Subject: Survey quadcopter for our hire fleet

We hire out survey equipment to land surveyors and quarries, and we repair what comes back. We want a folding electric quadcopter for aerial mapping, 200 a year. Most damage will be bent legs and broken drives after a bad landing, so our own fitters must be able to change those quickly with hand tools.

It should fly for an hour on one charge, drawing 630 W on average, and weigh 7.7 kg with our usual camera aboard. It must also lift other payloads of up to 2.5 kg. Our permit stops at 9.3 kg all-up. Our chargers give 42 V at full charge.

The usual camera weighs 0.5 kg. Its body is 113 x 36 x 65 mm, the lens stands out a further 36 mm, and it has a 1/4-20 thread underneath. It must look anywhere from level to straight down, and stay 80 mm clear of the ground while it moves. Picture positions must be good to a few centimetres. Our ground stations work on 868 MHz.

One person sets it up in a field, without tools. The body goes into a case pocket of 800 x 300 x 230 mm; whatever comes off has pockets of its own. Expect dust, dew and landings at three times its weight, but no flying in rain.

Each aircraft should cost about €8,000 to build, without the camera. The maker is a jobbing shop for metal and plastics. It can't lay up or cut carbon laminate, and there is no money for large moulds.

---

**What an hour in the air asks for**

I size everything at the permit limit of 9.3 kg, which is 91 N. For control in gusts I want twice that in thrust, so each rotor must give 46 N. A landing at three times the weight puts 137 N on each of two skids.

Hover power falls as the rotors grow. Four 28 inch propellers sweep 1.60 m², and the ideal power at 91 N is 91^1.5 / √(2 × 1.225 × 1.60) = 440 W. Rotors of 22 inches would take 28/22 of that, 27% more, so I take the large ones. With the rotors 555 mm from the centre, neighbours stand 785 mm apart and the 715 mm discs clear each other by 70 mm.

Each rotor needs 110 W ideal, or about 157 W at the shaft if the blades are 70% efficient. At an estimated 34 turns a second that is 0.74 N m, and at double thrust 1.5 N m. A flat direct-drive motor rated at 1.2 N m with 2 N m peak covers both. A gearbox would add mass and wear for nothing.

A 42 V charger means ten lithium cells in series. Pouch cells of 17 Ah give 10 × 3.7 × 17 = 629 Wh and weigh 2.7 kg. Double thrust draws about 60 A and the motors' peaks add up to 88 A, so the battery plug is a 100 A type and each motor has a 40 A controller.

**Folding four long arms into 300 mm**

The obvious hinge is at the frame's edge. At 143 mm from the centre, though, the front and rear arms on one side both want the same lane, 101 mm from the middle, and they collide unless they are stacked at two heights. So I bring the pivots inside, between two plates 36 mm apart: the front pair 40 mm from the centre, the rear pair 73 mm. All four arms then fold toward the nose side by side at one height. The folded body is 702 mm long and 250 mm wide.

The deep frame also suits the load. Thrust bends a front arm with 46 N × 515 mm = 24 N m at its pivot. A hollow shaft through both plates turns this into 630 N of push and pull, 37.5 mm apart, through bronze bushes. The motor leads run inside the tube and rise through the shaft, so folding twists them instead of pulling them; the rear ones lie in a slack bow for their longer swing.

To lock an arm, a 42 mm nut screws along it by hand and passes over two tapered jaws on the plates' corners. It pulls the play out of the joint, which a snap latch would leave in. Unscrewed, it slides along the tube. The front and rear nuts are parked at different distances, so that they pass each other when folded. Posts and a centre block stop the arms at both ends of their swing.

In aluminium the frame plates, the gear plate and all the tubes would weigh 410 g more, so they are carbon. The shop can't cut that, so their supplier cuts and drills them and seals the edges. The frame plates are 1.5 mm thick with fibres in four directions, and a pivot bush presses on its hole with only 630 / (17 × 1.5) = 25 MPa. The arm tubes are 25 x 0.8 mm with most fibres lengthwise. Aluminium fittings are anodised, since bare ones corrode against carbon in dew. At a front tube's root the stress is 46 × 485 / 357 mm³ = 63 MPa, which is low. Stiffness decides the size, so the tubes are ordered with at least 72 GPa lengthwise: counted from that root, without the nut's help, the rotor end then rises 5.5 mm at full thrust, and a 20 mm tube of the same wall would rise 11 mm. Pin holes for the shaft's plug, the nut's sleeve and the motor mount are drilled by the supplier in one jig, so the rotor stands parallel to the fold axis.

**Two rods that release everything underneath**

The aircraft stands about 430 mm high and the case pocket is 230 mm, so the landing gear has to come off. Separate fixings for gear and camera would mean more loose parts in the grass. Instead, two 12 mm rods pass through lugs on the frame, lugs on the gear plate and both sides of the camera cradle. Pull two handles and all three part. A ring on each rod snaps into a rubber seal to keep it home.

The legs splay by 30° to a 452 mm track and unscrew with a hand nut. A rubber keeper hooked over the gear plate lies against each nut. The frame rests on four pads, so a landing goes into the plate and two ribs under it.

The camera sits in a bent tray between a geared servo and a ball bearing. With 0.5 kg taken 30 mm off the axis, it needs 0.15 N m from a servo rated at 0.7. Grommets on the rods damp vibration.

**Battery, boards and aerials**

The pack slides in from the rear, under the canopy. Two latches hold it against two sprung pins of 20 N each; pinch both and it starts out by itself. The plug floats, so the guides carry the pack. A rib on one side keeps it from going in the wrong way round. A panel button must close a loop before the pack puts voltage on its poles.

The survey aerial stands on a metal roof over the battery, with the compass on that roof's tail, away from the heavy leads. The 868 MHz whip hangs from the front left arm. The autopilot and its steel ballast, 75 g, sit on four soft balls of 0.35 N/mm and sway at 22 Hz, under the rotors' 34 Hz.

**Making 200**

At this volume, and at €8,000 apiece, I keep to processes with little tooling. Flat metal parts are cut by laser; lugs, mounts and threads are machined in 6061. End caps, guides and latches are sintered nylon. The canopy is vacuum-formed ASA over one tool. The two battery cheeks are injection moulded, and they are small. Motors, propellers, controllers, receiver and cells are bought, and the carbon parts are made to my drawings by their supplier.

Arms are bonded and pinned on the bench, laid on the bottom plate and closed in by the top plate. Nuts, end caps and motors follow, then the battery bay and canopy. A damaged motor comes off with its mount: undo four clamp screws, lift, unplug. The screws go back in at 0.3 N m, about 500 N each, so as not to crush the carbon tube. Propellers spin on by hand, with left and right threads that the drive tightens. Nothing else locks them, so the controllers must never brake. A wrong setting could throw one in flight, so each hub needs a catch on its boss that a finger releases. It must engage at whatever angle the thread ends and stay shut at full speed, which has still to be worked out. The model that follows lacks this catch and the changes asked for below, such as the lighter cells and the second pack, and can't be released without them.

**Check against the brief**

- Mass with camera, 7.7 kg: missed. I estimate 8.15 kg, still to be weighed. The cells must lose the other 0.45 kg, which costs more.
- Payload, 2.5 kg: missed as drawn. A second pack, not in the model yet, would meet it on paper. The rods are laid out for 25 N, and three times that, midway between the frame's lugs, bends them with only 16 MPa. But with the usual pack 9.3 kg all-up leaves only about 1.9 kg for payload and cradle. So heavy payloads fly on the same case with ten shorter cells of 8 Ah, 160 g and 15 C, and foam behind them. That leaves 1.9 + 2.7 − 1.6 = 3.0 kg. At 440 / 0.56 = 786 W, 90% of its 296 Wh lasts 20 minutes.
- One hour at 630 W: missed. At 8.15 kg the ideal power is 361 W; with 56% overall efficiency that is about 645 W, and 90% of 629 Wh lasts 53 minutes. At 7.7 kg the draw falls to 592 W, but on a guessed efficiency, so the lighter cells must hold the full 630 / 0.9 = 700 Wh in 2.25 kg, and both packs be tested at 88 A. That is 19 Ah in 225 g a cell, and a cell of this size that does it has still to be found.
- 42 V chargers: met, 10 × 4.2 V.
- Case pocket: met, 702 x 250 x 200 mm, with gear, cradle, propellers and whip off.
- Camera: met, its 113 mm body fits the tray, 130 mm wide inside, and is held by its 1/4-20 thread. From level to straight down: met, 90° of tilt. Ground clearance: met. The lens corner swings 59 mm below an axis at 152 mm, which leaves 93 mm.
- Landing at three times the weight: to be tested. Legs see 42 MPa at the top of the tube, but the ribs are the weak spot. 137 N × 179 mm = 24.5 N m gives about 190 MPa at their 8 mm middle if the plate takes no share, and more at the tapped holes. 6061-T6 yields at about 240 MPa, so the ribs must be made deeper, or the plate's share worked out, before the drop test.
- Set-up without tools: met. Arm and leg nuts, rods, propellers, whip, camera plug and battery latches all work by hand, and the frame stands on its pads while one person pushes the rods in.
- Repairs: legs and drives change quickly. A cracked arm doesn't: the canopy, the battery bay and the top plate must come off first. That is what I pay for the inside pivots. Carbon cracks where aluminium would bend, so after a hard landing the fitters look over arms and legs.
- Picture positions and the 868 MHz link: to be tested. The aerial's offset from the lens and the delay of the shutter pulse have to be worked out first.
- Dust and dew: to be tested. The canopy is open at the rear, so the bare circuit boards need a protective lacquer, which isn't specified yet. The blackened steel screws and the modem's bare aluminium case touch the carbon plates, so the test must look for corrosion there. Before it, those screws must become stainless and the modem must get an insulating film under it.
- €8,000: not costed. Suppliers' prices and the shop's hours must be added up before release. Sintered nylon and a formed canopy serve it; the carbon parts, the lighter cells and the second pack work against it.
- 200 a year: met as far as tooling goes. It takes small moulds, one forming tool for the canopy, simple forms and jigs.

design.py (build123d, millimetres) builds the pieces and their assembly, and ends with product, the parts list, where each made piece names the folder of its shop programs. Its other words: bodies: what moves as one, the first standing still; joins: how the copies of a body hold; joints: a tree, each at 0 in the pose drawn; stops: copies that meet at the end of a range; followers: pushed along until they touch; springs: their two ends; cables: drawn only; order: each copy with the way it comes from, and how far; show: about six seconds of the product at work; carries: the load of its use; yearly: how many are made in a year; spec: the ratings, loads, sizes and flows of such a product; drives: what moves each axis; tools: tool points with their payload; balances: it walks, flies, swims or balances. Part 1 of 4:

FILE: design.py
"""Folding survey quadcopter with a tilting camera. x to the right, y to the nose, z up, the skids on z = 0."""

import functools
import math
from bisect import bisect
from itertools import accumulate

from build123d import *



M3, M3_CLEAR, M4, M4_CLEAR = 3, 3.4, 4, 4.5
TAPPING_PILOT = 2.3  # for ST2.9 screws in nylon
FINE_PITCH = 1.5  # of all hand-tightened threads
RELIEF, RELIEF_DEPTH = 3, 1.1  # behind those threads
LEAD_IN = 0.5
SEAM_W, SEAM_DEPTH = 0.5, 0.3
GLUE_GAP, PRINT_GAP = 0.1, 0.2  # on each side, at cut faces and at sintered ones
PIN_PRESS = 0.02  # interference in a reamed hole
SIDES = (1, -1)  # right, left
BASE = (Align.CENTER, Align.CENTER, Align.MIN)
HANGING = (Align.CENTER, Align.CENTER, Align.MAX)

# Frame
ROTOR_RADIUS, ARM_Z = 555, 283
ARM_ANGLES = (135, 45, 315, 225)  # front left, front right, rear right, rear left
FRONT_PIVOT, REAR_PIVOT = 40, 73  # from the centre
PIVOTS = (FRONT_PIVOT, FRONT_PIVOT, REAR_PIVOT, REAR_PIVOT)
FRONT_FOLD, REAR_FOLD = 43, 131.5
FOLDS = (-FRONT_FOLD, FRONT_FOLD, REAR_FOLD, -REAR_FOLD)
PLATE_T, PLATE_GAP = 1.5, 36
PLATE_EDGE = 0.3  # the rims and windows of both plates are broken so far on each face, for hands and leads
FLOOR_Z, CEILING_Z = ARM_Z - PLATE_GAP / 2, ARM_Z + PLATE_GAP / 2
BELLY_Z, DECK_Z = FLOOR_Z - PLATE_T, CEILING_Z + PLATE_T
CORNER_RADIUS, CORNER_HALF = 142, 13  # the plates' cut corners, along and across the arm
WAIST_X, WAIST_Y = 104, 55
NOSE_EDGE = [(84, 131, 30), (48, 159, 90)]  # the top plate closes the canopy's nose
NOSE_TIP = 166
BOTTOM_WINDOWS = [(0, -40, 44, 88), (0, 65, 64, 20), (68, 4, 32, 64), (-68, 4, 32, 64)]  # x, y, width, length
TOP_WINDOWS = [(0, 132, 62, 36), (0, 65, 22, 20), (0, -20, 20, 40), (76, -4, 14, 92), (-76, -4, 14, 92)]
WINDOW_R = 6
POST_D, STOP_D, POST_THREAD = 6, 8, 9
OPEN_POST, FRONT_FOLDED_POST, REAR_FOLDED_POST = 55, 55, 48  # along the arm from its pivot, where the plug backs the tube
BLOCK_HALF, BLOCK_TIP, BLOCK_WAIST, BLOCK_END, BLOCK_R = 13, 3, 40, 50, 1.5
BLOCK_SCREWS, BLOCK_BORE, BLOCK_TAP = (27.5, 45), 10, 8
PANEL_Y, PANEL_W, PANEL_TAB, PANEL_TAB_X, TAB_PLAY = -101, 124, 12, 22, 0.3
PANEL_WINDOW = (-26, 40, 20)  # x, width, height
SOCKET_X, SOCKET_D = 42, 12  # GX12 circular connector
BUTTON_X, BUTTON_D, BUTTON_HEAD, BUTTON_HEAD_H, BUTTON_KEY, BUTTON_TRAVEL = 12, 16, 18, 2, 12, 2.5  # 16 mm panel push button
BUTTON_THREAD, BUTTON_DEPTH, BUTTON_TAB, BUTTON_TAB_X = 15, 26, 7, 4
GROMMET_HOLE, GROMMET_BORE, LEAD_HOLE_Y = 16, 12, -76  # passes a JST GH plug of seven ways

# Arms
TUBE_D, TUBE_WALL, TUBE_OVERHANG = 25, 0.8, 14
TUBE_BORE = TUBE_D - 2 * TUBE_WALL
SPIGOT_D, PRINTED_SPIGOT_D = TUBE_BORE - 2 * GLUE_GAP, TUBE_BORE - 2 * PRINT_GAP
PLUG_TAIL, PLUG_HEAD, PLUG_SPIGOT = 18, 30, 30
PLUG_BORE, PLUG_WIDE_BORE, PLUG_STEP, PLUG_FUNNEL, PLUG_FLAT, PLUG_FLAT_END = 14, 20.5, 12, 6, 9, 11
ARM_PIN, ROOT_PIN_Z, ROOT_PIN_TOP = 6, 8, 13.5  # pins clock the plug in the tube; the top is measured from the tube's axis
SHAFT_PIN_TOP, SLEEVE_PIN_TOP = 12.1, 13.9  # and set the pivot shaft and the sleeve, under its thread's root
PIVOT_D, PIVOT_PLAY, PIVOT_BORE, PIVOT_PORT, PIVOT_PORT_RISE, PORT_MOUTH = 15, 0.05, 12, 11, 1, 14
PIVOT_LENGTH = PLATE_GAP + 2 * PLATE_T
BUSH_SEAT, BUSH_PLAY, BUSH_COLLAR, BUSH_COLLAR_T, BUSH_FLOAT = 17, 0.02, 20, 1, 0.15
BUSH_HEIGHT = PLATE_GAP / 2 - PLUG_FLAT - BUSH_FLOAT
NUT_START, NUT_D, NUT_LENGTH = 143, 42, 30
NUT_THREAD, NUT_DEPTH, SLEEVE_Z, SLEEVE_L = 30, 24, 11.5, 11  # M30 x 1.5
CONE_D, CONE_TAPER = 35.5, 1 / 5
NUT_NOSE, NUT_NOSE_D, NUT_BORE, NUT_EDGE = 5, 35, 25.3, 1.2
FLUTES, FLUTE_D, FLUTE_DEPTH, FLUTE_START = 12, 8, 1.1, 5
ORING_CORD, ORING_Z, ORING_GROOVE_D, ORING_GROOVE_W = 1.5, 26.8, 27.5, 2  # O-ring 25 x 1.5
JAW_TONGUE, JAW_FOOT, JAW_FOOT_D, JAW_HALF, JAW_INNER = 10, 24, 42, 10, 12.8
JAW_SCREWS = (-6.5, -18.5)
NUT_SLID = (135, 135, 285, 285)  # where the nuts are left for folding
ANTENNA_RADIUS, CLAMP_D, CLAMP_W, CLAMP_FOOT, CLAMP_DROP = 352, 29, 10, 13, 21
COAX_HOLE, SMA_D = 6, 6.35  # SMA socket
WHIP = [(5.5, 0), (5.5, -14), (5, -14), (5, -23), (5.8, -26), (5.8, -32), (4.6, -57), (4, -57),
        (3.5, -78), (2.2, -78), (2.2, -146), (2.8, -146), (4, -160), (2.5, -163)]
WHIP_KNURL, WHIP_RIBS = 24, [(4.9, -23), (5.8, -32), *[(4 - k / 14, -57 - 3 * k) for k in range(1, 6)]]  # grooves: radius, z

# Motor mount
MOUNT_TOP, MOUNT_T, MOUNT_SIDE, MOUNT_R = 30.5, 4, 44, 8
SADDLE_W, SADDLE_HALF, SPLIT = 16, 19, 0.4
SADDLE_WINDOW, SADDLE_WINDOW_Y, SADDLE_WINDOW_Z = 9, 9, 19.5
CLAMP_SCREW_X, CLAMP_SCREW_Y, CLAMP_TAP = 4, 15.7, 8
CAP_EAR, CAP_DEPTH, CAP_HEEL, CAP_R = 11, 15, 11, 3.5
PIN_D, PIN_HOLE, PIN_LENGTH, PIN_Z = 3, 3.1, 8, 10  # clocks the mount on the tube
END_R, END_REACH, END_BEND, END_RISER, END_WALL, END_SPIGOT = 14.5, 38, 16, 23, 1.6, 10
END_SEAMS, END_RECESS, END_RECESS_X, END_RECESS_DEPTH = (8, 24), (18, 6), 21, 1.2
LAMP_D, LAMP_SEAT = 5.8, 11  # the rim of a 5 mm LED
LEAD_X, LEAD_PORT = 30.5, 11  # where the leads rise into the motor
MOTOR_CONNECTOR, MOTOR_CONNECTOR_Z, RISER_THROAT = (10, 12, 18), 12, 9  # it stands on a ledge in the end cap

# Motor: a flat outrunner of the 8110 size, 36 slots and 42 poles
MOTOR_D, MOTOR_H, MOTOR_SKIRT, MOTOR_RIM, BELL_WALL = 88, 27, 3.5, 25.5, 1.5
MOTOR_FOOT_D, MOTOR_HUB_D, MOTOR_HUB_H, MOTOR_NECK_D, MOTOR_NECK_H = 70, 44, 7, 26, 21
MOTOR_PCD, BELL_PCD, BELL_BOSS_D, BELL_BOSS_H = 36, 18, 24, 5
SHAFT_D, SHAFT_BORE, MOTOR_BEARING_D, MOTOR_BEARING_W, MOTOR_BEARINGS = 12, 7, 21, 5, (2, 16)  # 6801
STATOR_D, STATOR_YOKE, STATOR_BORE, STATOR_Z, STATOR_H, SLOTS = 81, 60, 54, 8, 10, 36
TOOTH_W, COIL_W, COIL_L, COIL_H = 2.4, 5, 8.5, 14
POLES, MAGNET_W, MAGNET_T = 42, 4.8, 1.5
SKIRT_SEAM, BELL_SEAM = 6, 21.5  # the flux ring meets the bell at the upper one
BELL_SPIGOT, BELL_SPIGOT_T = 2, 1  # centres the flux ring

# Propeller, 28 x 9.2 inch, and its quick thread
BOSS_D, BOSS_FLANGE, BOSS_H, BOSS_THREAD, BOSS_PILOT, BOSS_SEAT = 34, 3, 13, 28, 2, 6  # M28 x 1.5
HUB_D, HUB_H, HUB_DEPTH, HUB_PILOT_D, HUB_PILOT, HUB_SEAM = 37, 15.5, 10.5, 10, 4, 12
PROP_OFF = 8 * 360  # unscrewed so far, it lifts away
PROP_PCD, PROP_SCREWS, ROOT_T, ROOT_HALF = 20, 6, 6, 15
PROP_PLATE_D, PROP_PLATE_T, PROP_PLATE_BORE = 30, 2, 6
# radius, leading edge, trailing edge, their heights over the root's underside, thickness
BLADE = [(20, 15, 15, 3, 3, 6), (32, 15, 16, 4, -2, 6), (45, 15.5, 19.5, 6, -8.5, 6), (60, 16, 28.5, 8.5, -12.5, 5.5), (75, 16.5, 36.5, 9.5, -13.5, 5.5),
         (90, 17.5, 42.5, 10, -13, 5), (120, 19, 49, 10.5, -10, 4.5), (150, 19.5, 49, 10.5, -7.5, 4), (180, 19, 46, 10.5, -4.5, 4), (220, 18, 40, 10.5, -1, 3.5),
         (260, 17, 32.5, 10.5, 2, 3), (300, 15.5, 24.5, 11, 5, 2.5), (330, 13.5, 18.5, 12, 7.5, 2), (345, 10.5, 15.5, 12.5, 10, 1.5), (352, 6, 14.5, 13, 11.5, 1.5), (357, -6, 13.5, 13.5, 13, 1)]

# Landing gear
ROD_D, ROD_WALL, ROD_Y, ROD_Z, ROD_TIP, ROD_ROOT = 12, 1, 62.5, 243, 165, -167
HANDLE_SPAN, HANDLE_T, HANDLE_H, HANDLE_SWEEP, HANDLE_PLUG = 52, 8, 14, 7, 18
DIMPLE_D, DIMPLE_DEPTH, DIMPLE_AT = 3, 1, 0.25  # along the handle's bow
LUG_T, LUG_R, LUG_BORE, LUG_FOOT, LUG_TAP = 8, 12, 12.2, 10, 6.5
FRAME_LUG_X, FRAME_LUG_HALF, FRAME_LUG_SCREW, FRAME_LUG_MOUTH = 73, 14, 10, 1
GEAR_LUG_X, GEAR_LUG_HALF, GEAR_LUG_SCREW, SEAL_SEAT = 94, 16, 12.5, 4
SEAL_D, SEAL_H, SEAL_FLOOR, SEAL_LIP, ROD_GRIP = 19, 8, 2.5, 14.4, 11.8
RING_D, RING_W = 15, 3
GEAR_Z, GEAR_T = 256.5, 2.5
GEAR_EDGE = [(124, 4), (120, 13, 3), (124, 21, 5), (115, 38, 30), (103, 54, 20), (101, 80, 4), (81, 80, 3)]
GEAR_SLOT_PLAY, GEAR_MIDDLE = 0.3, 44
RIB_HALF, RIB_MIDDLE, RIB_DEPTH, RIB_KNEE, RIB_END = 112, 8, 14, 75, 11  # two arched ribs under the gear plate
RIB_Y, RIB_T, RIB_SCREWS, RIB_TAP = 25, 6, (40, 72, 102), 6.5
REST_D, REST_H, REST_X, REST_Y = 10, BELLY_Z - GEAR_Z - GEAR_T, 47, 38  # the frame stands on four pads, with its lugs in line with the gear's
TONGUE_TIP, TONGUE_HALF = 131, 4
TRACK_X, SKID_Z, SPLAY = 226, 11, 30
SKID_D, SKID_WALL, SKID_LENGTH = 14, 0.8, 392
FOOT_D, FOOT_END_D, FOOT_LENGTH, FOOT_DEPTH = 22, 17, 26, 20
TEE_H, TEE_SLEEVE_D, TEE_SLEEVE, TEE_SPIGOT, TEE_BORE = 46, 18, 64, 25, 15
TEE_ROWS = [(0, 8.5, 29), (8, 9.5, 19), (16, 10.8, 14.5), (28, 12, 12.9), (TEE_H, TUBE_D / 2, TUBE_D / 2)]  # height, half width, half length
LEG_TOP = 217  # along the leg from the skid, as the sizes below
LEG_SPIGOT, LEG_COLLAR_D, LEG_COLLAR, LEG_NOSE, LEG_NOSE_D, LEG_SPIGOT_BORE = 22, 27.6, 4, 30, 24.92, 20.5
KEY_D, KEY_LENGTH, KEY_DEPTH, KEY_PLAY = 4, 30, 6.5, 0.1
LEG_NUT_D, LEG_NUT_H, LEG_NUT_LIP, LEG_NUT_EDGE, LEG_THREAD = 34, 18, 3, 1.5, 30  # M30 x 1.5
SOCKET_THREAD, SOCKET_BARREL, SOCKET_CONE, SOCKET_HEAD, SOCKET_HEAD_D, SOCKET_SEAM = 12, 31, 38, 46, 43, 21
SOCKET_START = LEG_TOP + LEG_COLLAR
SOCKET_TOP = (GEAR_Z - SKID_Z) / math.cos(math.radians(SPLAY)) - SOCKET_START
SOCKET_TOP_X = TRACK_X - (GEAR_Z - SKID_Z) * math.tan(math.radians(SPLAY))
SOCKET_SCREWS, SOCKET_TAP = [(x, y) for x in (-4, 10) for y in (-16.3, 16.3)], 6.5
KEEPER_T, KEEPER_W, KEEPER_R, KEEPER_RISE, KEEPER_TOP, KEEPER_RING, KEEPER_BORE = 2, 15, 2, 12, 263, 32, 24.3
KEEPER_PRESS, KEEPER_STRETCH = 0.4, 1  # the free keeper lies so far inside the nut, and its eye so far short of the tongue

# Canopy: y, half width, height over the deck, squareness of the shoulder. The first three rows are the forming tool's run-out.
CANOPY_ROWS = [(-158, 56, 20, 5), (-150, 72, 108, 7), (-128, 82, 126, 8.5), (-92, 85, 128, 8.5), (-50, 89.5, 128.5, 8.5), (0, 94.5, 125, 8.5), (50, 98, 116, 7.5), (85, 98, 104, 6),
               (108, 96, 91, 4.8), (122, 91, 79, 4), (134, 82.5, 65, 3.4), (146, 68, 47, 2.9), (158, 44, 21, 2.5), (164, 24, 2, 2.3), (166, 12, -9, 2.2)]
CANOPY_CROWN, CANOPY_WALL, CANOPY_FOOT = 2.8, 1.5, -18  # a formed shell
CANOPY_DRAFT = 1.2
CANOPY_RIM = 0.2  # clear of the deck
CANOPY_EDGE = [(118, CANOPY_RIM), (12, 26.5), (-92, 43.5)]  # y, height
CANOPY_REAR, CANOPY_BROW, CANOPY_EAVE = -109, 114, 82
VENT_X, VENT_W, VENT_H, VENT_R = 64, 36, 11, 4.5
CANOPY_SCREW_Z, WASHER_D, WASHER_T = 352, 7, 0.8

PACK_L, PACK_W, PACK_H, PACK_R, PACK_Y = 200, 140, 70, 12, -8
CHEEK_T, CHEEK_WALL, CHEEK_PROUD, CHEEK_LIP, CHEEK_RIB, SHELL_WALL = 4, 2, 2, 2.5, 1.2, 1.5
CATCH_Y, CATCH_W, CATCH_H, CATCH_DEPTH = -37.5, 7, 46, 2.4
PACK_KEY_L, PACK_KEY_W, PACK_KEY_H, PACK_KEY_Z, PACK_KEY_PLAY = 192, 2, 3, -28, 0.6  # a rib on the right cheek, which only the right guide admits
STRAP_X, STRAP_W, STRAP_T, STRAP_PROUD, STRAP_SLACK, STRAP_SLOT, STRAP_STOP = 45, 20, 1.2, 3.4, 13, 5, (5, 4, 26)
CELL_L, CELL_W, CELL_T, CELL_FRONT, STACK = 160, 62, 11, 70, 5
CELL_X = CELL_W / 2
TAB_X, TAB_WIDTHS, TAB_T, TAB_L, TAB_FOLD = 10, (9, 12), 0.8, 9, 2.5  # the plus tab is the narrow one, so a cell enters its slots one way only
CELL_FLOOR = -PACK_H / 2 + CHEEK_PROUD + SHELL_WALL
PAD, PAD_RIM, PAD_T = (119, 140), 12, 10  # so thick when free; it stands in 8 mm of room, of which the cells may swell into 5.5, a tenth of their stack
PACK_BOARD, PACK_BOARD_Y, BOARD_T, BOARD_R, BOARD_GROOVE = (134, 60), 76, 1.6, 2, 30
PLUG_X, PLUG_POLE, PLUG_PIN, SIGNAL_X, SIGNAL_PIN = -54, 8, 6, 3, 1
PACK_SOCKET, PACK_SOCKET_DEPTH, PACK_BEZEL, BAY_NOSE, BAY_PLUG_DEPTH, BAY_PLUG_BACK = (16, 36), 12, (22, 44, 4), (12, 30), 8.5, 10
PLUG_SCREW, PLUG_EAR, PLUG_FLOAT = 22, 14, 1
FLOAT_HOLE, FLOAT_BORE, FLOAT_D, FLOAT_FLANGE, FLOAT_HEAD = 8, 5, 12, 1.8, 9  # the grommets in the plug's ears, and the sleeve nuts in them
FLOAT_L = PLATE_T + 2 * FLOAT_FLANGE
GAUGE, GAUGE_X, GAUGE_SLOT, GAUGE_SLOT_X, GAUGE_SOCKET = (100, 17), 11, (15, 6), 48, (2, -25)  # the slot passes a JST GH plug of eight ways
BAY_POST, BAY_POSTS = 20, [(side * 62, y) for side in SIDES for y in (-76, 4, 80)]
TRAY_Z, TRAY_HALF, TRAY_REAR, TRAY_FRONT, BEND_R = DECK_Z + BAY_POST, 80, -98, 88, 1.5
BAY_Z = TRAY_Z + PLATE_T
PACK_Z, PACK_HOME, PACK_PLAY, OVERTRAVEL = BAY_Z + PACK_H / 2, PACK_Y + PACK_L / 2, 0.4, 0.7
BULKHEAD_GAP = 2.6
BULKHEAD_Y = PACK_HOME + BULKHEAD_GAP
BULKHEAD_HALF, BULKHEAD_H, BULKHEAD_WINDOW = 64, 63, (10, 88, 38)
TRAY_WINDOWS = [(0, -48, 104, 76), (0, 38, 104, 76)]
GUIDE_X, GUIDE_T, GUIDE_NOSE, GUIDE_LIP = PACK_W / 2 + PACK_PLAY, 2, 28, 3
GUIDE_H = PACK_H + PACK_PLAY + GUIDE_T
FLARE, FLARE_ANGLE, FLARE_H, FLARE_Z = 4, 30, 14, 16  # the guides' mouths, over and under the latches
COLUMN_X, COLUMN_W, COLUMNS, GUIDE_FEET, GUIDE_FOOT_H = 75.5, 7, (-30, 40), (-90, 82), 11
GUIDE_WINDOW, CANOPY_BOSS_D, INSERT_D, INSERT_L = (5, 48, 42), 9, 4, 4
ROOF_Z, ROOF_T, ROOF_ENDS = BAY_Z + GUIDE_H, 1, (-82, 46)
# Two ejectors press the pack on the latches with 20 N each, and push it out past their teeth when both are pinched.
EJECTOR_X, EJECTOR_Z, EJECTOR_OUT, EJECTOR_IN, EJECTOR_BOSS, EJECTOR_FLOOR = 70, 16, 5, 1, 11, 3
EJECTOR_D, EJECTOR_HEAD, EJECTOR_SHANK, EJECTOR_TAIL, EJECTOR_TIP = 7, 7, 4.5, 3, 2
EJECTOR_SPRING_D, EJECTOR_WIRE, EJECTOR_COILS, EJECTOR_FREE, EJECTOR_FITTED = 6.5, 0.8, 14, 31.5, 17
CLIP_GROOVE, CLIP_D, CLIP_T, CLIP_GROOVE_W = 2.3, 6, 0.6, 0.7  # DIN 6799
EJECTOR_SEAT = EJECTOR_HEAD + EJECTOR_FITTED  # from the pack's front, as the next two
CLIP_Z = EJECTOR_SEAT + EJECTOR_FLOOR + EJECTOR_OUT
EJECTOR_L = CLIP_Z + EJECTOR_TIP
LATCH_X, LATCH_Y, LATCH_H, LATCH_EAR, LATCH_HUB, LATCH_SWING = 77, -72, 15, 4.5, 3.5, 6
LATCH_PLAY, LATCH_BITE, LATCH_SPRING_Y, LATCH_STOP_Y, LATCH_TAIL, LATCH_BELLY = 0.3, 1.8, -16, -23, -35, -1.5
SPRING_D, SPRING_WIRE, SPRING_COILS, SPRING_FREE, SPRING_FLOOR = 5, 0.5, 4, 10, 1.6
LATCH_WEB = GUIDE_X + GUIDE_T - LATCH_X  # the guide's outer face, from the latch's pin
SPRING_FITTED = SPRING_FLOOR - LATCH_WEB

# Electronics
ESC, ESC_GAPS, ESC_SCREW, LEAD_Z = (20, 50, 12), (20, 20, 62, 62), 18, 310
LOOP_OUT, LOOP_ALONG, LOOP_Z = 17, (22, 46), 315  # the rear arms' leads lie in a bow, which takes up their long fold
POWER_BOARD, POWER_Y, POWER_HOLES, STANDOFF_L = (124, 34), 125, [(x, y) for x in (-39.5, 39.5) for y in (-12.5, 12.5)], 8
POWER_Z, POWER_LEADS, POWER_LEAD_HOLE = DECK_Z + STANDOFF_L, [(-48, 2), (-57, 2)], 4.2  # plus and minus, 10 AWG
XT30, XT30_POLE, XT30_PIN, XT30_HOLE, UPRIGHT_Y, ANGLED_Y = (10.2, 5.2, 21), 2.5, 1.6, 1.8, 3.5, -9.5  # a mated pair, and where its pins stand on the power board
PILOT_BOARD, PILOT_Y, PILOT_HOLES = (46, 66), -20, [(x, y) for x in (-18, 18) for y in (-28, 28)]
# The autopilot and its steel ballast, 75 g, sway at 22 Hz on four balls of 0.35 N/mm: under the rotors' 34 Hz, and a third of their blades' passing.
DAMPER_D, DAMPER_H, DAMPER_NECK, DAMPER_LIP, DAMPER_LIP_T, DAMPER_WALL = 11, 7, 6, 8.5, 1.2, 1.2
DAMPER_HOLES = [(x, y) for x in (-16, 16) for y in (-18, 18)]
BALLAST_Z, BALLAST_T, CLINCH_HOLE, CLINCH_SHANK, CLINCH_D, CLINCH_H = DECK_Z + DAMPER_H, 2.5, 4.2, 0.9, 6.3, 1.5
PILOT_Z, BOARD_HOLE = BALLAST_Z + BALLAST_T + CLINCH_H, 3.2
PILOT_FRONT_X, PILOT_SIDE_Y, PILOT_RECEIVER_Y, PILOT_MODEM_X, PILOT_PAYLOAD_X = 10.9, -3.5, 17, -8, 6  # its sockets
COMPASS, COMPASS_Y, COMPASS_SCREW = (24, 16, 7), -91, 8  # on the roof's tail, far from the heavy leads
MODEM, MODEM_AT, MODEM_SCREW = (46, 30, 11), (-26, -80), 15
RECEIVER, RECEIVER_Y, RECEIVER_SCREW = (58, 42, 10), 14, 22
AERIAL_D, AERIAL_H, AERIAL_Y, AERIAL_SCREW = 60, 16, -48, 22

# Camera cradle, under the frame
CRADLE_X, TILT_Z, CRADLE_EYE, CRADLE_HUB, CRADLE_NOTCH = 87, 152, 12.5, 19, 192
TIE_Y, TIE_Z = 40, 203
CRADLE_INNER = CRADLE_X - PLATE_T / 2
SERVO_L, SERVO_W, SERVO_EARS, SERVO_EAR_T, SERVO_UP, SERVO_DOWN, SERVO_AXIS = 40.4, 20, 54.5, 2.5, 10, 26.7, 10.1  # standard-size servo
SERVO_HOLES = [(x, y) for x in (-14.65, 34.85) for y in (-5, 5)]
HORN_D, HORN_T, HORN_TOP, HORN_PCD = 22, 3, 17, 14
CARRIER_T, CARRIER_R, CARRIER_EDGES, CARRIER_DROP, CARRIER_Y = 4, 5, (-28, 10), 32, -4
CARRIER_HALF = CRADLE_INNER - HORN_TOP
TRIPOD_D = 6.35  # 1/4-20 UNC
CAMERA_BODY, LENS_D, LENS_L = (113, 36, 65), 62, 36
CAMERA_PINS = [(side * 35, CARRIER_Y - (CAMERA_BODY[1] + PIN_D) / 2) for side in SIDES]  # the camera's back lies against them
CAMERA_SCREW = 9
IDLER_BORE, IDLER_D, IDLER_W, IDLER_PLAY = 5, 16, 5, 0.02  # bearing 625, set on its axle with retaining compound
HOUSING_D, HOUSING_H, HOUSING_LIP, HOUSING_PCD, AXLE_D = 30, 7, 13.5, 23, 8
ADAPTOR, ADAPTOR_AT, ADAPTOR_SCREW = (26, 18, 11), (-27, 185), 8


def outline(corners):
    """A flat face through corners (x, y) or (x, y, radius)."""
    face = Face(Wire.make_polygon([c[:2] for c in corners]))
    for corner in corners:
        if len(corner) > 2:
            face = face.fillet_2d(corner[2], [face.vertices().sort_by_distance(corner[:2])[0]])
    return face if face.normal_at().Z > 0 else -face


def both_sides(half):
    """The corners of one half, and their mirror image about the y axis."""
    return [*half, *[(-x, *rest) for x, *rest in reversed(half) if x]]


def half_section(corners):
    """Corners (radius, z), as the face that is revolved about z."""
    return Plane.XZ * outline(corners)


def polar(radius, angle):
    return Vector(radius, 0).rotate(Axis.Z, angle)


def on_circle(diameter, count, start=0):
    return [polar(diameter / 2, start + 360 * k / count) for k in range(count)]


def beside_arm(pivot, angle, fold, along, side):
    """The centre of a post that the tube meets when the arm is folded so far."""
    at = polar(pivot, angle) + polar(along, angle + fold) + polar((TUBE_D + STOP_D) / 2, angle + fold + 90 * side)
    return at.X, at.Y


PIVOT_POINTS = [polar(pivot, angle) for pivot, angle in zip(PIVOTS, ARM_ANGLES)]
POSTS = [(side * x, y) for x, y in (beside_arm(REAR_PIVOT, 315, 0, OPEN_POST, -1), beside_arm(REAR_PIVOT, 315, REAR_FOLD, REAR_FOLDED_POST, 1),
                                    beside_arm(FRONT_PIVOT, 45, FRONT_FOLD, FRONT_FOLDED_POST, 1)) for side in SIDES]
TIE_SCREWS = [*POSTS, *[(0, y) for y in BLOCK_SCREWS]]
JAW_POINTS = [polar(NUT_START + z, angle) for angle in ARM_ANGLES for z in JAW_SCREWS]
LUG_POINTS = [(side, end * ROD_Y) for side in SIDES for end in SIDES]
FRAME_LUG_POINTS = [(side * FRAME_LUG_X, y + way * FRAME_LUG_SCREW) for side, y in LUG_POINTS for way in SIDES]
GEAR_LUG_POINTS = [(side * GEAR_LUG_X, y + way * GEAR_LUG_SCREW) for side, y in LUG_POINTS for way in SIDES]
SOCKET_POINTS = [(side * (SOCKET_TOP_X + x), y) for side in SIDES for x, y in SOCKET_SCREWS]
RIB_POINTS = [(side * x, end * RIB_Y) for end in SIDES for side in SIDES for x in RIB_SCREWS]
REST_POINTS = [(side * REST_X, end * REST_Y) for side in SIDES for end in SIDES]
ESC_POINTS = [(p.X, p.Y + gap + ESC[1] / 2) for p, gap in zip(PIVOT_POINTS, ESC_GAPS)]
OUTLET_POINTS = [(x, UPRIGHT_Y if k < 2 else ANGLED_Y) for k, (x, _) in enumerate(ESC_POINTS)]  # on the power board
ESC_SCREWS = [(x, y + way * ESC_SCREW) for x, y in ESC_POINTS for way in SIDES]
MODEM_SCREWS = [(MODEM_AT[0] + way * MODEM_SCREW, MODEM_AT[1]) for way in SIDES]
POWER_POINTS = [(x, POWER_Y + y) for x, y in POWER_HOLES]
PILOT_POINTS, DAMPER_POINTS = [[(x, PILOT_Y + y) for x, y in holes] for holes in (PILOT_HOLES, DAMPER_HOLES)]
GUIDE_POINTS = [(side * COLUMN_X, y) for side in SIDES for y in (*COLUMNS, *GUIDE_FEET)]
ROOF_POINTS = [(side * COLUMN_X, y) for side in SIDES for y in COLUMNS]
ROOF_UNIT_POINTS = [(way * x, y) for x, y in ((RECEIVER_SCREW, RECEIVER_Y), (AERIAL_SCREW, AERIAL_Y), (COMPASS_SCREW, COMPASS_Y)) for way in SIDES]
PLUG_EARS = [(0, way * PLUG_SCREW) for way in SIDES]
CLAMP_POINTS = [(x * CLAMP_SCREW_X, y * CLAMP_SCREW_Y) for x in SIDES for y in SIDES]
CELL_POINTS = [(side * CELL_X, CELL_FLOOR + (k + 0.5) * CELL_T) for side in SIDES for k in range(STACK)]  # x, z
CELL_TURNS = [180 * (k % 2) for side in SIDES for k in range(STACK)]  # both cells of a level lie the same way up
CORNER_SIDE, CORNER_FRONT = [polar(CORNER_RADIUS, 45) + polar(CORNER_HALF, 45 + way) for way in (-90, 90)]
PLATE_SIDE = [(CORNER_FRONT.X, -CORNER_FRONT.Y, 1), (CORNER_SIDE.X, -CORNER_SIDE.Y, 1), (WAIST_X, -WAIST_Y, 60), (WAIST_X, WAIST_Y, 60),
              (CORNER_SIDE.X, CORNER_SIDE.Y, 1), (CORNER_FRONT.X, CORNER_FRONT.Y, 1)]


# Frame

def frame_plate(nose, windows, screws, others):
    with BuildPart() as plate:
        with BuildSketch():
            add(outline(both_sides([*PLATE_SIDE, *nose])))
            for x, y, width, length in windows:
                with Locations((x, y)):
                    RectangleRounded(width, length, WINDOW_R, mode=Mode.SUBTRACT)
            with Locations([(side * PANEL_TAB_X, PANEL_Y + PLATE_T / 2) for side in SIDES]):
                Rectangle(PANEL_TAB + TAB_PLAY, PLATE_T + TAB_PLAY, mode=Mode.SUBTRACT)
            for diameter, points in [(BUSH_SEAT, PIVOT_POINTS), (M3_CLEAR, [*TIE_SCREWS, *JAW_POINTS, *screws]), *others]:
                with Locations(points):
                    Circle(diameter / 2, mode=Mode.SUBTRACT)
        extrude(amount=PLATE_T)
    return plate.part


def make_bottom_plate():
    return frame_plate([], BOTTOM_WINDOWS, FRAME_LUG_POINTS, [])


def make_top_plate():
    return frame_plate([*NOSE_EDGE, (0, NOSE_TIP, 120)], TOP_WINDOWS, [*BAY_POSTS, *ESC_SCREWS, *MODEM_SCREWS, *POWER_POINTS],
                       [(GROMMET_HOLE, [(SOCKET_X, LEAD_HOLE_Y)]), (DAMPER_NECK, DAMPER_POINTS)])


def make_rear_panel():
    with BuildPart() as panel:
        with BuildSketch():
            Rectangle(PANEL_W, PLATE_GAP - 0.1)
            with Locations([(side * PANEL_TAB_X, 0) for side in SIDES]):
                Rectangle(PANEL_TAB, PLATE_GAP + 2 * PLATE_T)
            for x, diameter in ((SOCKET_X, SOCKET_D), (BUTTON_X, BUTTON_D)):
                with Locations((x, 0)):
                    Circle(diameter / 2 + 0.1, mode=Mode.SUBTRACT)
            with Locations((PANEL_WINDOW[0], 0)):
                RectangleRounded(*PANEL_WINDOW[1:], WINDOW_R, mode=Mode.SUBTRACT)
        extrude(amount=PLATE_T)
    return panel.part


def block_profile():
    slant = TUBE_D / 2 * math.sqrt(2)
    return outline(both_sides([(BLOCK_TIP, BLOCK_TIP + slant, BLOCK_R), (BLOCK_HALF, BLOCK_HALF + slant, BLOCK_R), (BLOCK_HALF, BLOCK_WAIST, BLOCK_R), (BLOCK_TIP + 1, BLOCK_END, BLOCK_R)]))


def make_centre_block():
    """Ties the plates; the tails of the front arms stop on its slanted faces."""
    with BuildPart() as block:
        extrude(block_profile(), PLATE_GAP)
        with Locations((0, sum(BLOCK_SCREWS) / 2, 0)):
            Cylinder(BLOCK_BORE / 2, PLATE_GAP, align=BASE, mode=Mode.SUBTRACT)
        for z, end in ((0, BASE), (PLATE_GAP, HANGING)):
            with Locations([(0, y, z) for y in BLOCK_SCREWS]):
                Cylinder(M3 / 2, BLOCK_TAP, align=end, mode=Mode.SUBTRACT)
    return block.part


def cone(z):
    """The radius of the seat between the arm nut and the frame's jaws."""
    return (CONE_D - z * CONE_TAPER) / 2


def make_lock_jaw():
    """A tapered tongue that centres the arm nut and a shoulder that seats it, on a foot that is screwed to a plate's corner. z along the arm, y toward the plate."""
    with BuildPart() as jaw:
        revolve(half_section([(0, -JAW_FOOT), (JAW_FOOT_D / 2, -JAW_FOOT), (JAW_FOOT_D / 2, 0), (cone(0), 0),
                              (cone(JAW_TONGUE - LEAD_IN), JAW_TONGUE - LEAD_IN), (cone(JAW_TONGUE) - LEAD_IN, JAW_TONGUE), (0, JAW_TONGUE)]), Axis.Z)
        with Locations((0, JAW_INNER, 0)):
            Box(2 * JAW_HALF, PLATE_GAP / 2 - JAW_INNER, 3 * JAW_FOOT, align=(Align.CENTER, Align.MIN, Align.CENTER), mode=Mode.INTERSECT)
        with Locations([Plane((0, PLATE_GAP / 2, z), z_dir=(0, 1, 0)).location for z in JAW_SCREWS]):
            Hole(M3 / 2)
    return jaw.part


def lug_profile(height, half):
    """A ring about the origin under a foot."""
    heel = Vector(half, height - LUG_FOOT)
    tangent = polar(LUG_R, math.degrees(math.atan2(heel.Y, heel.X) - math.acos(LUG_R / heel.length)))
    with BuildSketch() as lug:
        Circle(LUG_R)
        add(outline(both_sides([(half, height), (heel.X, heel.Y), (tangent.X, tangent.Y)])))
    return lug.sketch


def lug(height, half, screw, seat, mouth):
    with BuildPart() as part:
        extrude(lug_profile(height, half), LUG_T)
        with Locations((0, 0, LUG_T)):
            Hole(LUG_BORE / 2)
            if seat:
                Hole(SEAL_D / 2, seat)
        chamfer(part.edges().filter_by(GeomType.CIRCLE).filter_by(lambda e: e.radius < LUG_BORE / 2 + 0.01 or e.radius < LUG_R - 1 and e.center().Z > LUG_T - 0.01), mouth)
        with Locations([Plane((way * screw, height, LUG_T / 2), z_dir=(0, 1, 0)).location for way in SIDES]):
            Hole(M3 / 2, LUG_TAP)
    return part.part


def make_frame_lug():
    return lug(BELLY_Z - ROD_Z, FRAME_LUG_HALF, FRAME_LUG_SCREW, 0, FRAME_LUG_MOUTH)


def make_gear_lug():
    return lug(GEAR_Z - ROD_Z, GEAR_LUG_HALF, GEAR_LUG_SCREW, SEAL_SEAT, LEAD_IN)


# Arms. Round pieces have z along the arm and y up.

def radial(z, angle):
    """A place on the z axis, with its own z pointing outward at an angle from x."""
    return Plane((0, 0, z), z_dir=polar(1, angle)).location


def tube(diameter, wall, length, holes=()):
    """holes: (diameter, z, angle) through one wall."""
    with BuildPart() as part:
        with BuildSketch():
            Circle(diameter / 2)
            Circle(diameter / 2 - wall, mode=Mode.SUBTRACT)
        extrude(amount=length)
        for hole, z, angle in holes:
            with Locations(radial(z, angle)):
                Cylinder(hole / 2, diameter, align=BASE, mode=Mode.SUBTRACT)
    return part.part


def pin_holes(pivot):
    """For the pins of plug, sleeve and motor mount. All are drilled in one jig, so that the rotor's axis stands parallel to the fold's."""
    root = pivot + PLUG_HEAD
    return [(PIN_HOLE, ROOT_PIN_Z, 0), (PIN_HOLE, ROOT_PIN_Z, 180), (PIN_HOLE, NUT_START + SLEEVE_Z + SLEEVE_L / 2 - root, 0), (PIN_HOLE, ROTOR_RADIUS - root, 90)]


FRONT_TUBE, REAR_TUBE = [ROTOR_RADIUS + TUBE_OVERHANG - pivot - PLUG_HEAD for pivot in (FRONT_PIVOT, REAR_PIVOT)]
FRONT_TUBE_HOLES = [*pin_holes(FRONT_PIVOT), (COAX_HOLE, ANTENNA_RADIUS - FRONT_PIVOT - PLUG_HEAD, 270)]
REAR_TUBE_HOLES = pin_holes(REAR_PIVOT)
PLUG_PINS = [(PLUG_HEAD + ROOT_PIN_Z, 0, ROOT_PIN_TOP), (PLUG_HEAD + ROOT_PIN_Z, 180, ROOT_PIN_TOP), (0, 0, SHAFT_PIN_TOP)]  # z, angle, top


def make_front_arm_tube():
    return tube(TUBE_D, TUBE_WALL, FRONT_TUBE, FRONT_TUBE_HOLES)


def make_rear_arm_tube():
    return tube(TUBE_D, TUBE_WALL, REAR_TUBE, REAR_TUBE_HOLES)


def make_arm_plug():
    r, s, end = TUBE_D / 2, SPIGOT_D / 2, PLUG_HEAD + PLUG_SPIGOT
    with BuildPart() as plug:
        revolve(half_section([(PLUG_BORE / 2, -PLUG_TAIL), (r, -PLUG_TAIL), (r, PLUG_HEAD), (s, PLUG_HEAD), (s, end - LEAD_IN), (s - LEAD_IN, end),
                              (PLUG_WIDE_BORE / 2, end), (PLUG_WIDE_BORE / 2, PLUG_STEP + PLUG_FUNNEL), (PLUG_BORE / 2, PLUG_STEP)]), Axis.Z)
        for side in SIDES:
            with Locations((0, side * (PLUG_FLAT + r), PLUG_FLAT_END)):
                Box(TUBE_D, TUBE_D, PLUG_FLAT_END + PLUG_TAIL, align=HANGING, mode=Mode.SUBTRACT)
        Cylinder(PIVOT_D / 2, TUBE_D, rotation=(90, 0, 0), mode=Mode.SUBTRACT)
        with Locations([radial(z, angle) for z, angle, _ in PLUG_PINS]):
            Cylinder((PIN_D - PIN_PRESS) / 2, TUBE_D, align=BASE, mode=Mode.SUBTRACT)
    return plug.part


def make_pivot_shaft():
    """Pinned and bonded in the plug, it reaches through both plates: the rotor's moment goes into them as push and pull, 630 N at full thrust. The leads come in by the port, on +x."""
    r, b, end = (PIVOT_D - PIVOT_PLAY) / 2, PIVOT_BORE / 2, PIVOT_LENGTH / 2
    with BuildPart() as shaft:
        revolve(half_section([(b + LEAD_IN, -end), (r - 0.3, -end), (r, 0.3 - end), (r, end - 0.3), (r - 0.3, end), (b + LEAD_IN, end), (b, end - LEAD_IN), (b, LEAD_IN - end)]), Axis.Z)
        with Locations(radial(PIVOT_PORT_RISE, 0) * Pos(0, 0, r)):
            CounterSinkHole(PIVOT_PORT / 2, PORT_MOUTH / 2, r, 90)
        with Locations(radial(0, 90)):
            Cylinder(PIN_HOLE / 2, PIVOT_D, align=BASE, mode=Mode.SUBTRACT)
    return shaft.part


def make_pivot_bush():
    """Its neck stands in the plate, and its long end keeps the plug midway between the plates."""
    r, c, b = (BUSH_SEAT - BUSH_PLAY) / 2, BUSH_COLLAR / 2, PIVOT_D / 2
    with BuildPart() as bush:
        revolve(half_section([(b + 0.3, -PLATE_T), (r - 0.3, -PLATE_T), (r, 0.3 - PLATE_T), (r, 0), (c, 0), (c, BUSH_COLLAR_T), (r, BUSH_COLLAR_T), (r, BUSH_HEIGHT),
                              (b + 0.3, BUSH_HEIGHT), (b, BUSH_HEIGHT - 0.3), (b, 0.3 - PLATE_T)]), Axis.Z)
    return bush.part


def make_arm_sleeve():
    """The arm nut's thread, pinned and bonded on the tube."""
    r, b = NUT_THREAD / 2, TUBE_D / 2 + GLUE_GAP
    with BuildPart() as sleeve:
        revolve(half_section([(b, 0), (r - 1, 0), (r, 1), (r, SLEEVE_L - 1), (r - 1, SLEEVE_L), (b + LEAD_IN, SLEEVE_L), (b, SLEEVE_L - LEAD_IN)]), Axis.Z)
        with Locations(radial(SLEEVE_L / 2, 0)):
            Cylinder((PIN_D - PIN_PRESS) / 2, NUT_THREAD, align=BASE, mode=Mode.SUBTRACT)
    return sleeve.part


def make_arm_nut():
    """Screwed inward on the sleeve, its mouth passes over the two jaws and its face clamps on their shoulders."""
    r, t, b, mouth = NUT_D / 2, NUT_THREAD / 2, NUT_BORE / 2, JAW_TONGUE + 1
    with BuildPart() as nut:
        revolve(half_section([(cone(0) + LEAD_IN, 0), (r - NUT_EDGE, 0), (r, NUT_EDGE), (r, NUT_LENGTH - NUT_NOSE), (NUT_NOSE_D / 2, NUT_LENGTH), (b + LEAD_IN, NUT_LENGTH),
                              (b, NUT_LENGTH - LEAD_IN), (b, NUT_DEPTH + LEAD_IN), (b + LEAD_IN, NUT_DEPTH), (t + 0.1, NUT_DEPTH), (t + 0.1, NUT_DEPTH - RELIEF),
                              (t, NUT_DEPTH - RELIEF), (t, mouth + 0.3), (t + 0.3, mouth), (cone(mouth), mouth), (cone(LEAD_IN), LEAD_IN)]), Axis.Z)
        with Locations((0, 0, ORING_Z)):
            Cylinder(ORING_GROOVE_D / 2, ORING_GROOVE_W, mode=Mode.SUBTRACT)
        with Locations((0, 0, FLUTE_START)), PolarLocations(r + FLUTE_D / 2 - FLUTE_DEPTH, FLUTES, 180 / FLUTES):
            Cylinder(FLUTE_D / 2, NUT_LENGTH, align=BASE, mode=Mode.SUBTRACT)
    return nut.part


def make_motor_mount():
    """The origin is on the tube's axis, under the rotor; x along the arm."""
    with BuildPart() as mount:
        with BuildSketch(Plane.XY.offset(MOUNT_TOP)):
            RectangleRounded(MOUNT_SIDE, MOUNT_SIDE, MOUNT_R)
            with Locations(on_circle(MOTOR_PCD, 4, 45)):
                Circle(M4_CLEAR / 2, mode=Mode.SUBTRACT)
        extrude(amount=-MOUNT_T)
        with Locations((0, 0, SPLIT)):
            Box(SADDLE_W, 2 * SADDLE_HALF, MOUNT_TOP - MOUNT_T - SPLIT, align=BASE)
        with BuildSketch(Plane.YZ):
            Circle(TUBE_D / 2)
            with Locations([(side * SADDLE_WINDOW_Y, SADDLE_WINDOW_Z) for side in SIDES]):
                Circle(SADDLE_WINDOW / 2)
        extrude(amount=SADDLE_W, both=True, mode=Mode.SUBTRACT)
        Cylinder((PIN_D - PIN_PRESS) / 2, MOUNT_TOP, align=BASE, mode=Mode.SUBTRACT)
        with Locations([(x, y, SPLIT) for x, y in CLAMP_POINTS]):
            Cylinder(M3 / 2, CLAMP_TAP, align=BASE, mode=Mode.SUBTRACT)
    return mount.part


def cap_profile():
    with BuildSketch() as profile:
        add(outline(both_sides([(SADDLE_HALF, -SPLIT), (SADDLE_HALF, -CAP_EAR), (CAP_HEEL, -CAP_EAR, CAP_R), (CAP_HEEL - CAP_DEPTH + CAP_EAR, -CAP_DEPTH, CAP_R)])))
        Circle(TUBE_D / 2, mode=Mode.SUBTRACT)
    return Plane.YZ * profile.face()


def make_mount_cap():
    with BuildPart() as cap:
        extrude(cap_profile(), SADDLE_W / 2, both=True)
        with Locations(CLAMP_POINTS):
            Hole(M3_CLEAR / 2, CAP_DEPTH)
    return cap.part


LAMP_PLACE = Pos(END_REACH - END_BEND, 0, END_BEND - END_R) * Rot(0, 135, 0) * Pos(0, 0, LAMP_SEAT)


def make_arm_end_cap():
    """Leads the wires from the tube up to the motor, and holds the motor's connector and the position lamp."""
    top = MOUNT_TOP - 0.2
    with BuildPart() as cap:
        with BuildSketch(Plane.YZ.offset(TUBE_OVERHANG)):
            Circle(END_R)
            add(outline(both_sides([(END_R, 0), (END_R, END_R), (END_R - 5, top)])))
        extrude(amount=END_REACH)
        extrude(Plane.XZ * outline([(TUBE_OVERHANG, -END_R - 1), (END_REACH, -END_R - 1, END_BEND), (END_REACH, top), (END_RISER, top), (END_RISER, END_R, 3), (TUBE_OVERHANG, END_R)]),
                END_R + 1, both=True, mode=Mode.INTERSECT)
        with BuildSketch(Plane.YZ.offset(TUBE_OVERHANG)):
            Circle(PRINTED_SPIGOT_D / 2)
        extrude(amount=-END_SPIGOT)
        chamfer(cap.edges().group_by(Axis.X)[0], LEAD_IN)
        with BuildSketch(*[Plane.XY.offset(z) for z in END_SEAMS]):
            with Locations((END_REACH, 0)):
                Rectangle(2 * SEAM_DEPTH, 2 * END_R)
        extrude(amount=SEAM_W, mode=Mode.SUBTRACT)
        with BuildSketch(*[Plane.XZ.offset(side * END_R) for side in SIDES]):
            with Locations((END_RECESS_X, 0)):
                SlotOverall(*END_RECESS, rotation=90)
        extrude(amount=END_RECESS_DEPTH, both=True, mode=Mode.SUBTRACT)
        with BuildSketch(Plane.YZ):
            Circle(PRINTED_SPIGOT_D / 2 - END_WALL)
        extrude(amount=LEAD_X - 2, mode=Mode.SUBTRACT)
        for z, width in ((-2, RISER_THROAT), (MOTOR_CONNECTOR_Z, MOTOR_CONNECTOR[1] + 2 * PRINT_GAP)):
            with BuildSketch(Plane.XY.offset(z)):
                with Locations((LEAD_X, 0)):
                    RectangleRounded(MOTOR_CONNECTOR[0] + 2 * PRINT_GAP, width, 3)
            extrude(amount=MOUNT_TOP - z, mode=Mode.SUBTRACT)
        with Locations(LAMP_PLACE):
            Cylinder(LAMP_D / 2 + PRINT_GAP, 2 * LAMP_SEAT - 6, mode=Mode.SUBTRACT)
    return cap.part


def make_motor_connector():
    """Plug and socket, mated. Lifted off its tube, a drive draws them out of the end cap on the leads' slack."""
    with BuildPart() as connector:
        with BuildSketch():
            RectangleRounded(*MOTOR_CONNECTOR[:2], 3)
        extrude(amount=MOTOR_CONNECTOR[2])
        chamfer(connector.edges().filter_by(Plane.XY), LEAD_IN)
    return connector.part


def make_antenna_clamp():
    with BuildPart() as clamp:
        with BuildSketch():
            Circle(CLAMP_D / 2)
            Rectangle(CLAMP_FOOT, CLAMP_DROP, align=(Align.CENTER, Align.MAX))
            Circle(TUBE_D / 2 + PRINT_GAP, mode=Mode.SUBTRACT)
        extrude(amount=CLAMP_W / 2, both=True)
        with Locations(Rot(90, 0, 0)):
            Cylinder(SMA_D / 2 + PRINT_GAP, CLAMP_DROP, align=BASE, mode=Mode.SUBTRACT)
        with Locations([(0, -CLAMP_DROP / 2, side * CLAMP_W / 2) for side in SIDES]):
            Box(SEAM_W, CLAMP_DROP, 2 * SEAM_DEPTH, mode=Mode.SUBTRACT)
    return clamp.part


def make_antenna_socket():
    with BuildPart() as socket:
        Cylinder(SMA_D / 2, 6, align=BASE)
        with BuildSketch():
            RegularPolygon(4, 6, major_radius=False)
        extrude(amount=-2)
        Cylinder(SMA_D / 2, 8, align=HANGING)
    return socket.part


def make_whip_antenna():
    with BuildPart() as whip:
        revolve(half_section([(0, 0), *WHIP, (0, WHIP[-1][1])]), Axis.Z)
        Hole(SMA_D / 2, 6.5)
        with PolarLocations(WHIP[0][0], WHIP_KNURL):
            Box(SEAM_W, SEAM_W, -WHIP[1][1], rotation=(0, 0, 45), align=HANGING, mode=Mode.SUBTRACT)
        for radius, z in WHIP_RIBS:
            with BuildSketch(Plane.XZ):
                with Locations((radius, z)):
                    Rectangle(2 * SEAM_W, 2 * SEAM_W)
            revolve(axis=Axis.Z, mode=Mode.SUBTRACT)
    return whip.part

# Motor. z = 0 is the face that lies on the mount.

def make_motor_base():
    with BuildPart() as base:
        revolve(half_section([(MOTOR_BEARING_D / 2, 0), (MOTOR_FOOT_D / 2, 0), (STATOR_D / 2, MOTOR_SKIRT - 0.5), (STATOR_D / 2 - 2, MOTOR_SKIRT - 0.5), (MOTOR_FOOT_D / 2, 1.5),
                              (STATOR_BORE / 2, 1.5), (STATOR_BORE / 2, STATOR_Z + STATOR_H), (STATOR_BORE / 2 - 1.5, STATOR_Z + STATOR_H), (STATOR_BORE / 2 - 1.5, 2), (MOTOR_HUB_D / 2, 2),
                              (MOTOR_HUB_D / 2, MOTOR_HUB_H), (MOTOR_NECK_D / 2, MOTOR_HUB_H), (MOTOR_NECK_D / 2, MOTOR_NECK_H), (MOTOR_BEARING_D / 2, MOTOR_NECK_H)]), Axis.Z)
        with Locations((0, 0, MOTOR_BEARINGS[0] + MOTOR_BEARING_W)):
            Cylinder(MOTOR_BEARING_D / 2, MOTOR_BEARINGS[1] - MOTOR_BEARINGS[0] - MOTOR_BEARING_W, align=BASE)
        Cylinder(MOTOR_BEARING_D / 2 - 1, MOTOR_NECK_H, align=BASE, mode=Mode.SUBTRACT)
        with Locations(on_circle(MOTOR_PCD, 4, 45)):
            Cylinder(M4 / 2, MOTOR_HUB_H, align=BASE, mode=Mode.SUBTRACT)
        with BuildSketch():
            with Locations((LEAD_X, 0)):
                Circle(LEAD_PORT / 2)
            with Locations([Rot(0, 0, 45 * k) * Pos(LEAD_X + 1, 0) for k in range(1, 8)]):
                SlotOverall(16, 4, rotation=90)  # cooling air
        extrude(amount=STATOR_Z - 1, mode=Mode.SUBTRACT)
    return base.part


def make_motor_stator():
    with BuildPart() as stator:
        with BuildSketch(Plane.XY.offset(STATOR_Z)):
            Circle(STATOR_YOKE / 2)
            with PolarLocations((STATOR_YOKE + STATOR_D) / 4 - 0.5, SLOTS):
                Rectangle((STATOR_D - STATOR_YOKE) / 2, TOOTH_W)
            with PolarLocations(STATOR_D / 2 - 0.7, SLOTS):
                Rectangle(1.2, COIL_W)
            Circle(STATOR_BORE / 2, mode=Mode.SUBTRACT)
        extrude(amount=STATOR_H)
    return stator.part


def make_motor_winding():
    """A coil on each tooth, and the ring of links under them."""
    middle = STATOR_Z + STATOR_H / 2
    with BuildPart() as winding:
        with BuildSketch(Plane.YZ.offset(STATOR_YOKE / 2 + 0.3)) as coil:
            with Locations((0, middle)):
                Rectangle(COIL_W, COIL_H)
                Rectangle(TOOTH_W, STATOR_H, mode=Mode.SUBTRACT)
        one = extrude(coil.sketch, COIL_L, mode=Mode.PRIVATE)
        with Locations((0, 0, middle - COIL_H / 2)):
            Cylinder(LEAD_X + 2.5, 1.5)
            Cylinder(LEAD_X - 3, 1.5, mode=Mode.SUBTRACT)
        with PolarLocations(0, SLOTS):
            add(one)
    return winding.part


def make_motor_bearing():
    with BuildPart() as bearing:
        Cylinder(MOTOR_BEARING_D / 2, MOTOR_BEARING_W, align=BASE)
        with BuildSketch(Plane.XY.offset(-0.3), Plane.XY.offset(MOTOR_BEARING_W - 0.3)):
            Circle(MOTOR_BEARING_D / 2 - 1.2)
            Circle(SHAFT_D / 2 + 1.2, mode=Mode.SUBTRACT)
        extrude(amount=0.6, mode=Mode.SUBTRACT)  # shields
        Hole(SHAFT_D / 2 + 0.02, 2 * MOTOR_BEARING_W)
    return bearing.part


def make_motor_bell():
    r, s, under, seat = MOTOR_D / 2, SHAFT_D / 2, MOTOR_H - BELL_BOSS_H, MOTOR_D / 2 - BELL_WALL
    with BuildPart() as bell:
        revolve(half_section([(SHAFT_BORE / 2, 0.5), (s + 1.2, 0.5), (s + 1.2, MOTOR_BEARINGS[0] - 0.05), (s, MOTOR_BEARINGS[0] - 0.05), (s, MOTOR_NECK_H + 0.05), (s + 1.2, MOTOR_NECK_H + 0.05),
                              (s + 1.2, under), (BELL_BOSS_D / 2, under), (BELL_BOSS_D / 2, MOTOR_RIM - 1), (seat - BELL_SPIGOT_T, MOTOR_RIM - 2),
                              (seat - BELL_SPIGOT_T, BELL_SEAM - BELL_SPIGOT), (seat, BELL_SEAM - BELL_SPIGOT), (seat, BELL_SEAM),
                              (r, BELL_SEAM), (r, MOTOR_RIM - 0.6), (r - 0.6, MOTOR_RIM), (r - 8, MOTOR_RIM), (HUB_D / 2 + 2, MOTOR_H), (SHAFT_BORE / 2, MOTOR_H)]), Axis.Z)
        with Locations((0, 0, BELL_SEAM)):
            Torus(r, SEAM_DEPTH, mode=Mode.SUBTRACT)
        with Locations((0, 0, MOTOR_H)), Locations(on_circle(BELL_PCD, 4, 45)):
            Hole(M3 / 2, BELL_BOSS_H)
    return bell.part


def make_motor_flux_ring():
    """The steel ring that carries the magnets and closes their flux."""
    r, seat = MOTOR_D / 2, MOTOR_D / 2 - BELL_WALL
    with BuildPart() as ring:
        revolve(half_section([(seat, MOTOR_SKIRT), (r - 0.6, MOTOR_SKIRT), (r, MOTOR_SKIRT + 0.6), (r, BELL_SEAM), (seat, BELL_SEAM)]), Axis.Z)
        with Locations((0, 0, SKIRT_SEAM), (0, 0, BELL_SEAM)):
            Torus(r, SEAM_DEPTH, mode=Mode.SUBTRACT)
    return ring.part


def make_motor_magnets():
    r = MOTOR_D / 2 - BELL_WALL
    with BuildPart() as magnets:
        with BuildSketch(Plane.XY.offset(STATOR_Z - 0.5)):
            Circle(r)
            Circle(r - 0.3, mode=Mode.SUBTRACT)
            with PolarLocations(r - 0.1 - MAGNET_T / 2, POLES):
                Rectangle(MAGNET_T, MAGNET_W)
        extrude(amount=STATOR_H + 1)
    return magnets.part


# Propeller

def seam(radius, z):
    """The section of a fine groove round a turned piece."""
    return half_section([(radius + way * SEAM_DEPTH, z + rise) for way, rise in ((-1, 0), (1, 0), (1, SEAM_W), (-1, SEAM_W))])


def thread_boss():
    r, root, p = BOSS_THREAD / 2, BOSS_THREAD / 2 - RELIEF_DEPTH, SHAFT_BORE / 2 - 0.03
    with BuildPart() as boss:
        revolve(half_section([(0, -BOSS_PILOT), (p - 0.3, -BOSS_PILOT), (p, 0.3 - BOSS_PILOT), (p, 0), (BOSS_D / 2, 0), (BOSS_D / 2, BOSS_FLANGE), (root, BOSS_FLANGE),
                              (root, BOSS_FLANGE + RELIEF), (r, BOSS_FLANGE + RELIEF), (r, BOSS_H - 1), (r - 1, BOSS_H), (0, BOSS_H)]), Axis.Z)
        with Locations((0, 0, BOSS_H)), Locations(on_circle(BELL_PCD, 4, 45)):
            CounterBoreHole(M3_CLEAR / 2, M3, BOSS_H - BOSS_SEAT)
    return boss.part


def prop_hub():
    r, t, p = HUB_D / 2, BOSS_THREAD / 2, HUB_PILOT_D / 2 - 0.04
    with BuildPart() as hub:
        revolve(half_section([(t + 0.3, 0), (r - LEAD_IN, 0), (r, LEAD_IN), (r, HUB_H - 1), (r - 1, HUB_H), (p, HUB_H), (p, HUB_H + HUB_PILOT - LEAD_IN), (p - LEAD_IN, HUB_H + HUB_PILOT),
                              (PROP_PLATE_BORE / 2, HUB_H + HUB_PILOT), (PROP_PLATE_BORE / 2, HUB_DEPTH), (t + 0.1, HUB_DEPTH), (t + 0.1, HUB_DEPTH - RELIEF), (t, HUB_DEPTH - RELIEF), (t, 0.3)]), Axis.Z)
        revolve(seam(r, HUB_SEAM), Axis.Z, mode=Mode.SUBTRACT)
        with Locations((0, 0, HUB_H)), Locations(on_circle(PROP_PCD, PROP_SCREWS)):
            Hole(M3 / 2, HUB_H - HUB_DEPTH)
    return hub.part


def make_left_hand_boss():
    """For the rotors that turn clockwise, seen from above: their drive tightens a left-hand thread, and the controllers never brake."""
    return thread_boss()


def make_right_hand_boss():
    return thread_boss()


def make_left_hand_hub():
    return prop_hub()


def make_right_hand_hub():
    return prop_hub()


def make_prop_plate():
    with BuildPart() as plate:
        with BuildSketch():
            Circle(PROP_PLATE_D / 2)
            Circle(PROP_PLATE_BORE / 2, mode=Mode.SUBTRACT)
            with Locations(on_circle(PROP_PCD, PROP_SCREWS)):
                Circle(M3_CLEAR / 2, mode=Mode.SUBTRACT)
        extrude(amount=PROP_PLATE_T)
    return plate.part


def aerofoil(radius, lead, trail, lead_z, trail_z, thick):
    """A blade's section. It grows out of the square root over the first 45 mm."""
    grown = min((radius - BLADE[0][0]) / 45, 1)
    faces = []
    for way in SIDES:
        points = []
        for u in (0, 0.04, 0.12, 0.3, 0.5, 0.75, 1):
            foil = 0.12 + 0.88 * 2.6 * math.sqrt(u) * (1 - u)
            camber = grown * thick * 1.8 * u * (1 - u)
            points.append(Vector(radius, (lead + trail) * u - lead, lead_z + (trail_z - lead_z) * u + camber + way * thick / 2 * (1 - grown + grown * foil)))
        faces.append(points)
    upper, lower = faces
    steps = [0, 0.08, 0.17, 0.34, 0.53, 0.76, 1]
    return Wire([Edge.make_spline(upper, parameters=steps), Edge.make_line(upper[-1], lower[-1]), Edge.make_spline(lower, parameters=steps), Edge.make_line(lower[0], upper[0])])


@functools.cache
def make_clockwise_propeller():
    with BuildPart() as propeller:
        Box(2 * BLADE[0][0], 2 * ROOT_HALF, ROOT_T, align=BASE)
        with PolarLocations(0, 2):
            add(Solid.make_loft([aerofoil(*row) for row in BLADE]))
        with Locations((0, 0, ROOT_T)):
            Hole(HUB_PILOT_D / 2, ROOT_T)
            with Locations(on_circle(PROP_PCD, PROP_SCREWS)):
                Hole(M3_CLEAR / 2, ROOT_T)
    return propeller.part


def make_anticlockwise_propeller():
    return mirror(make_clockwise_propeller(), Plane.XZ)
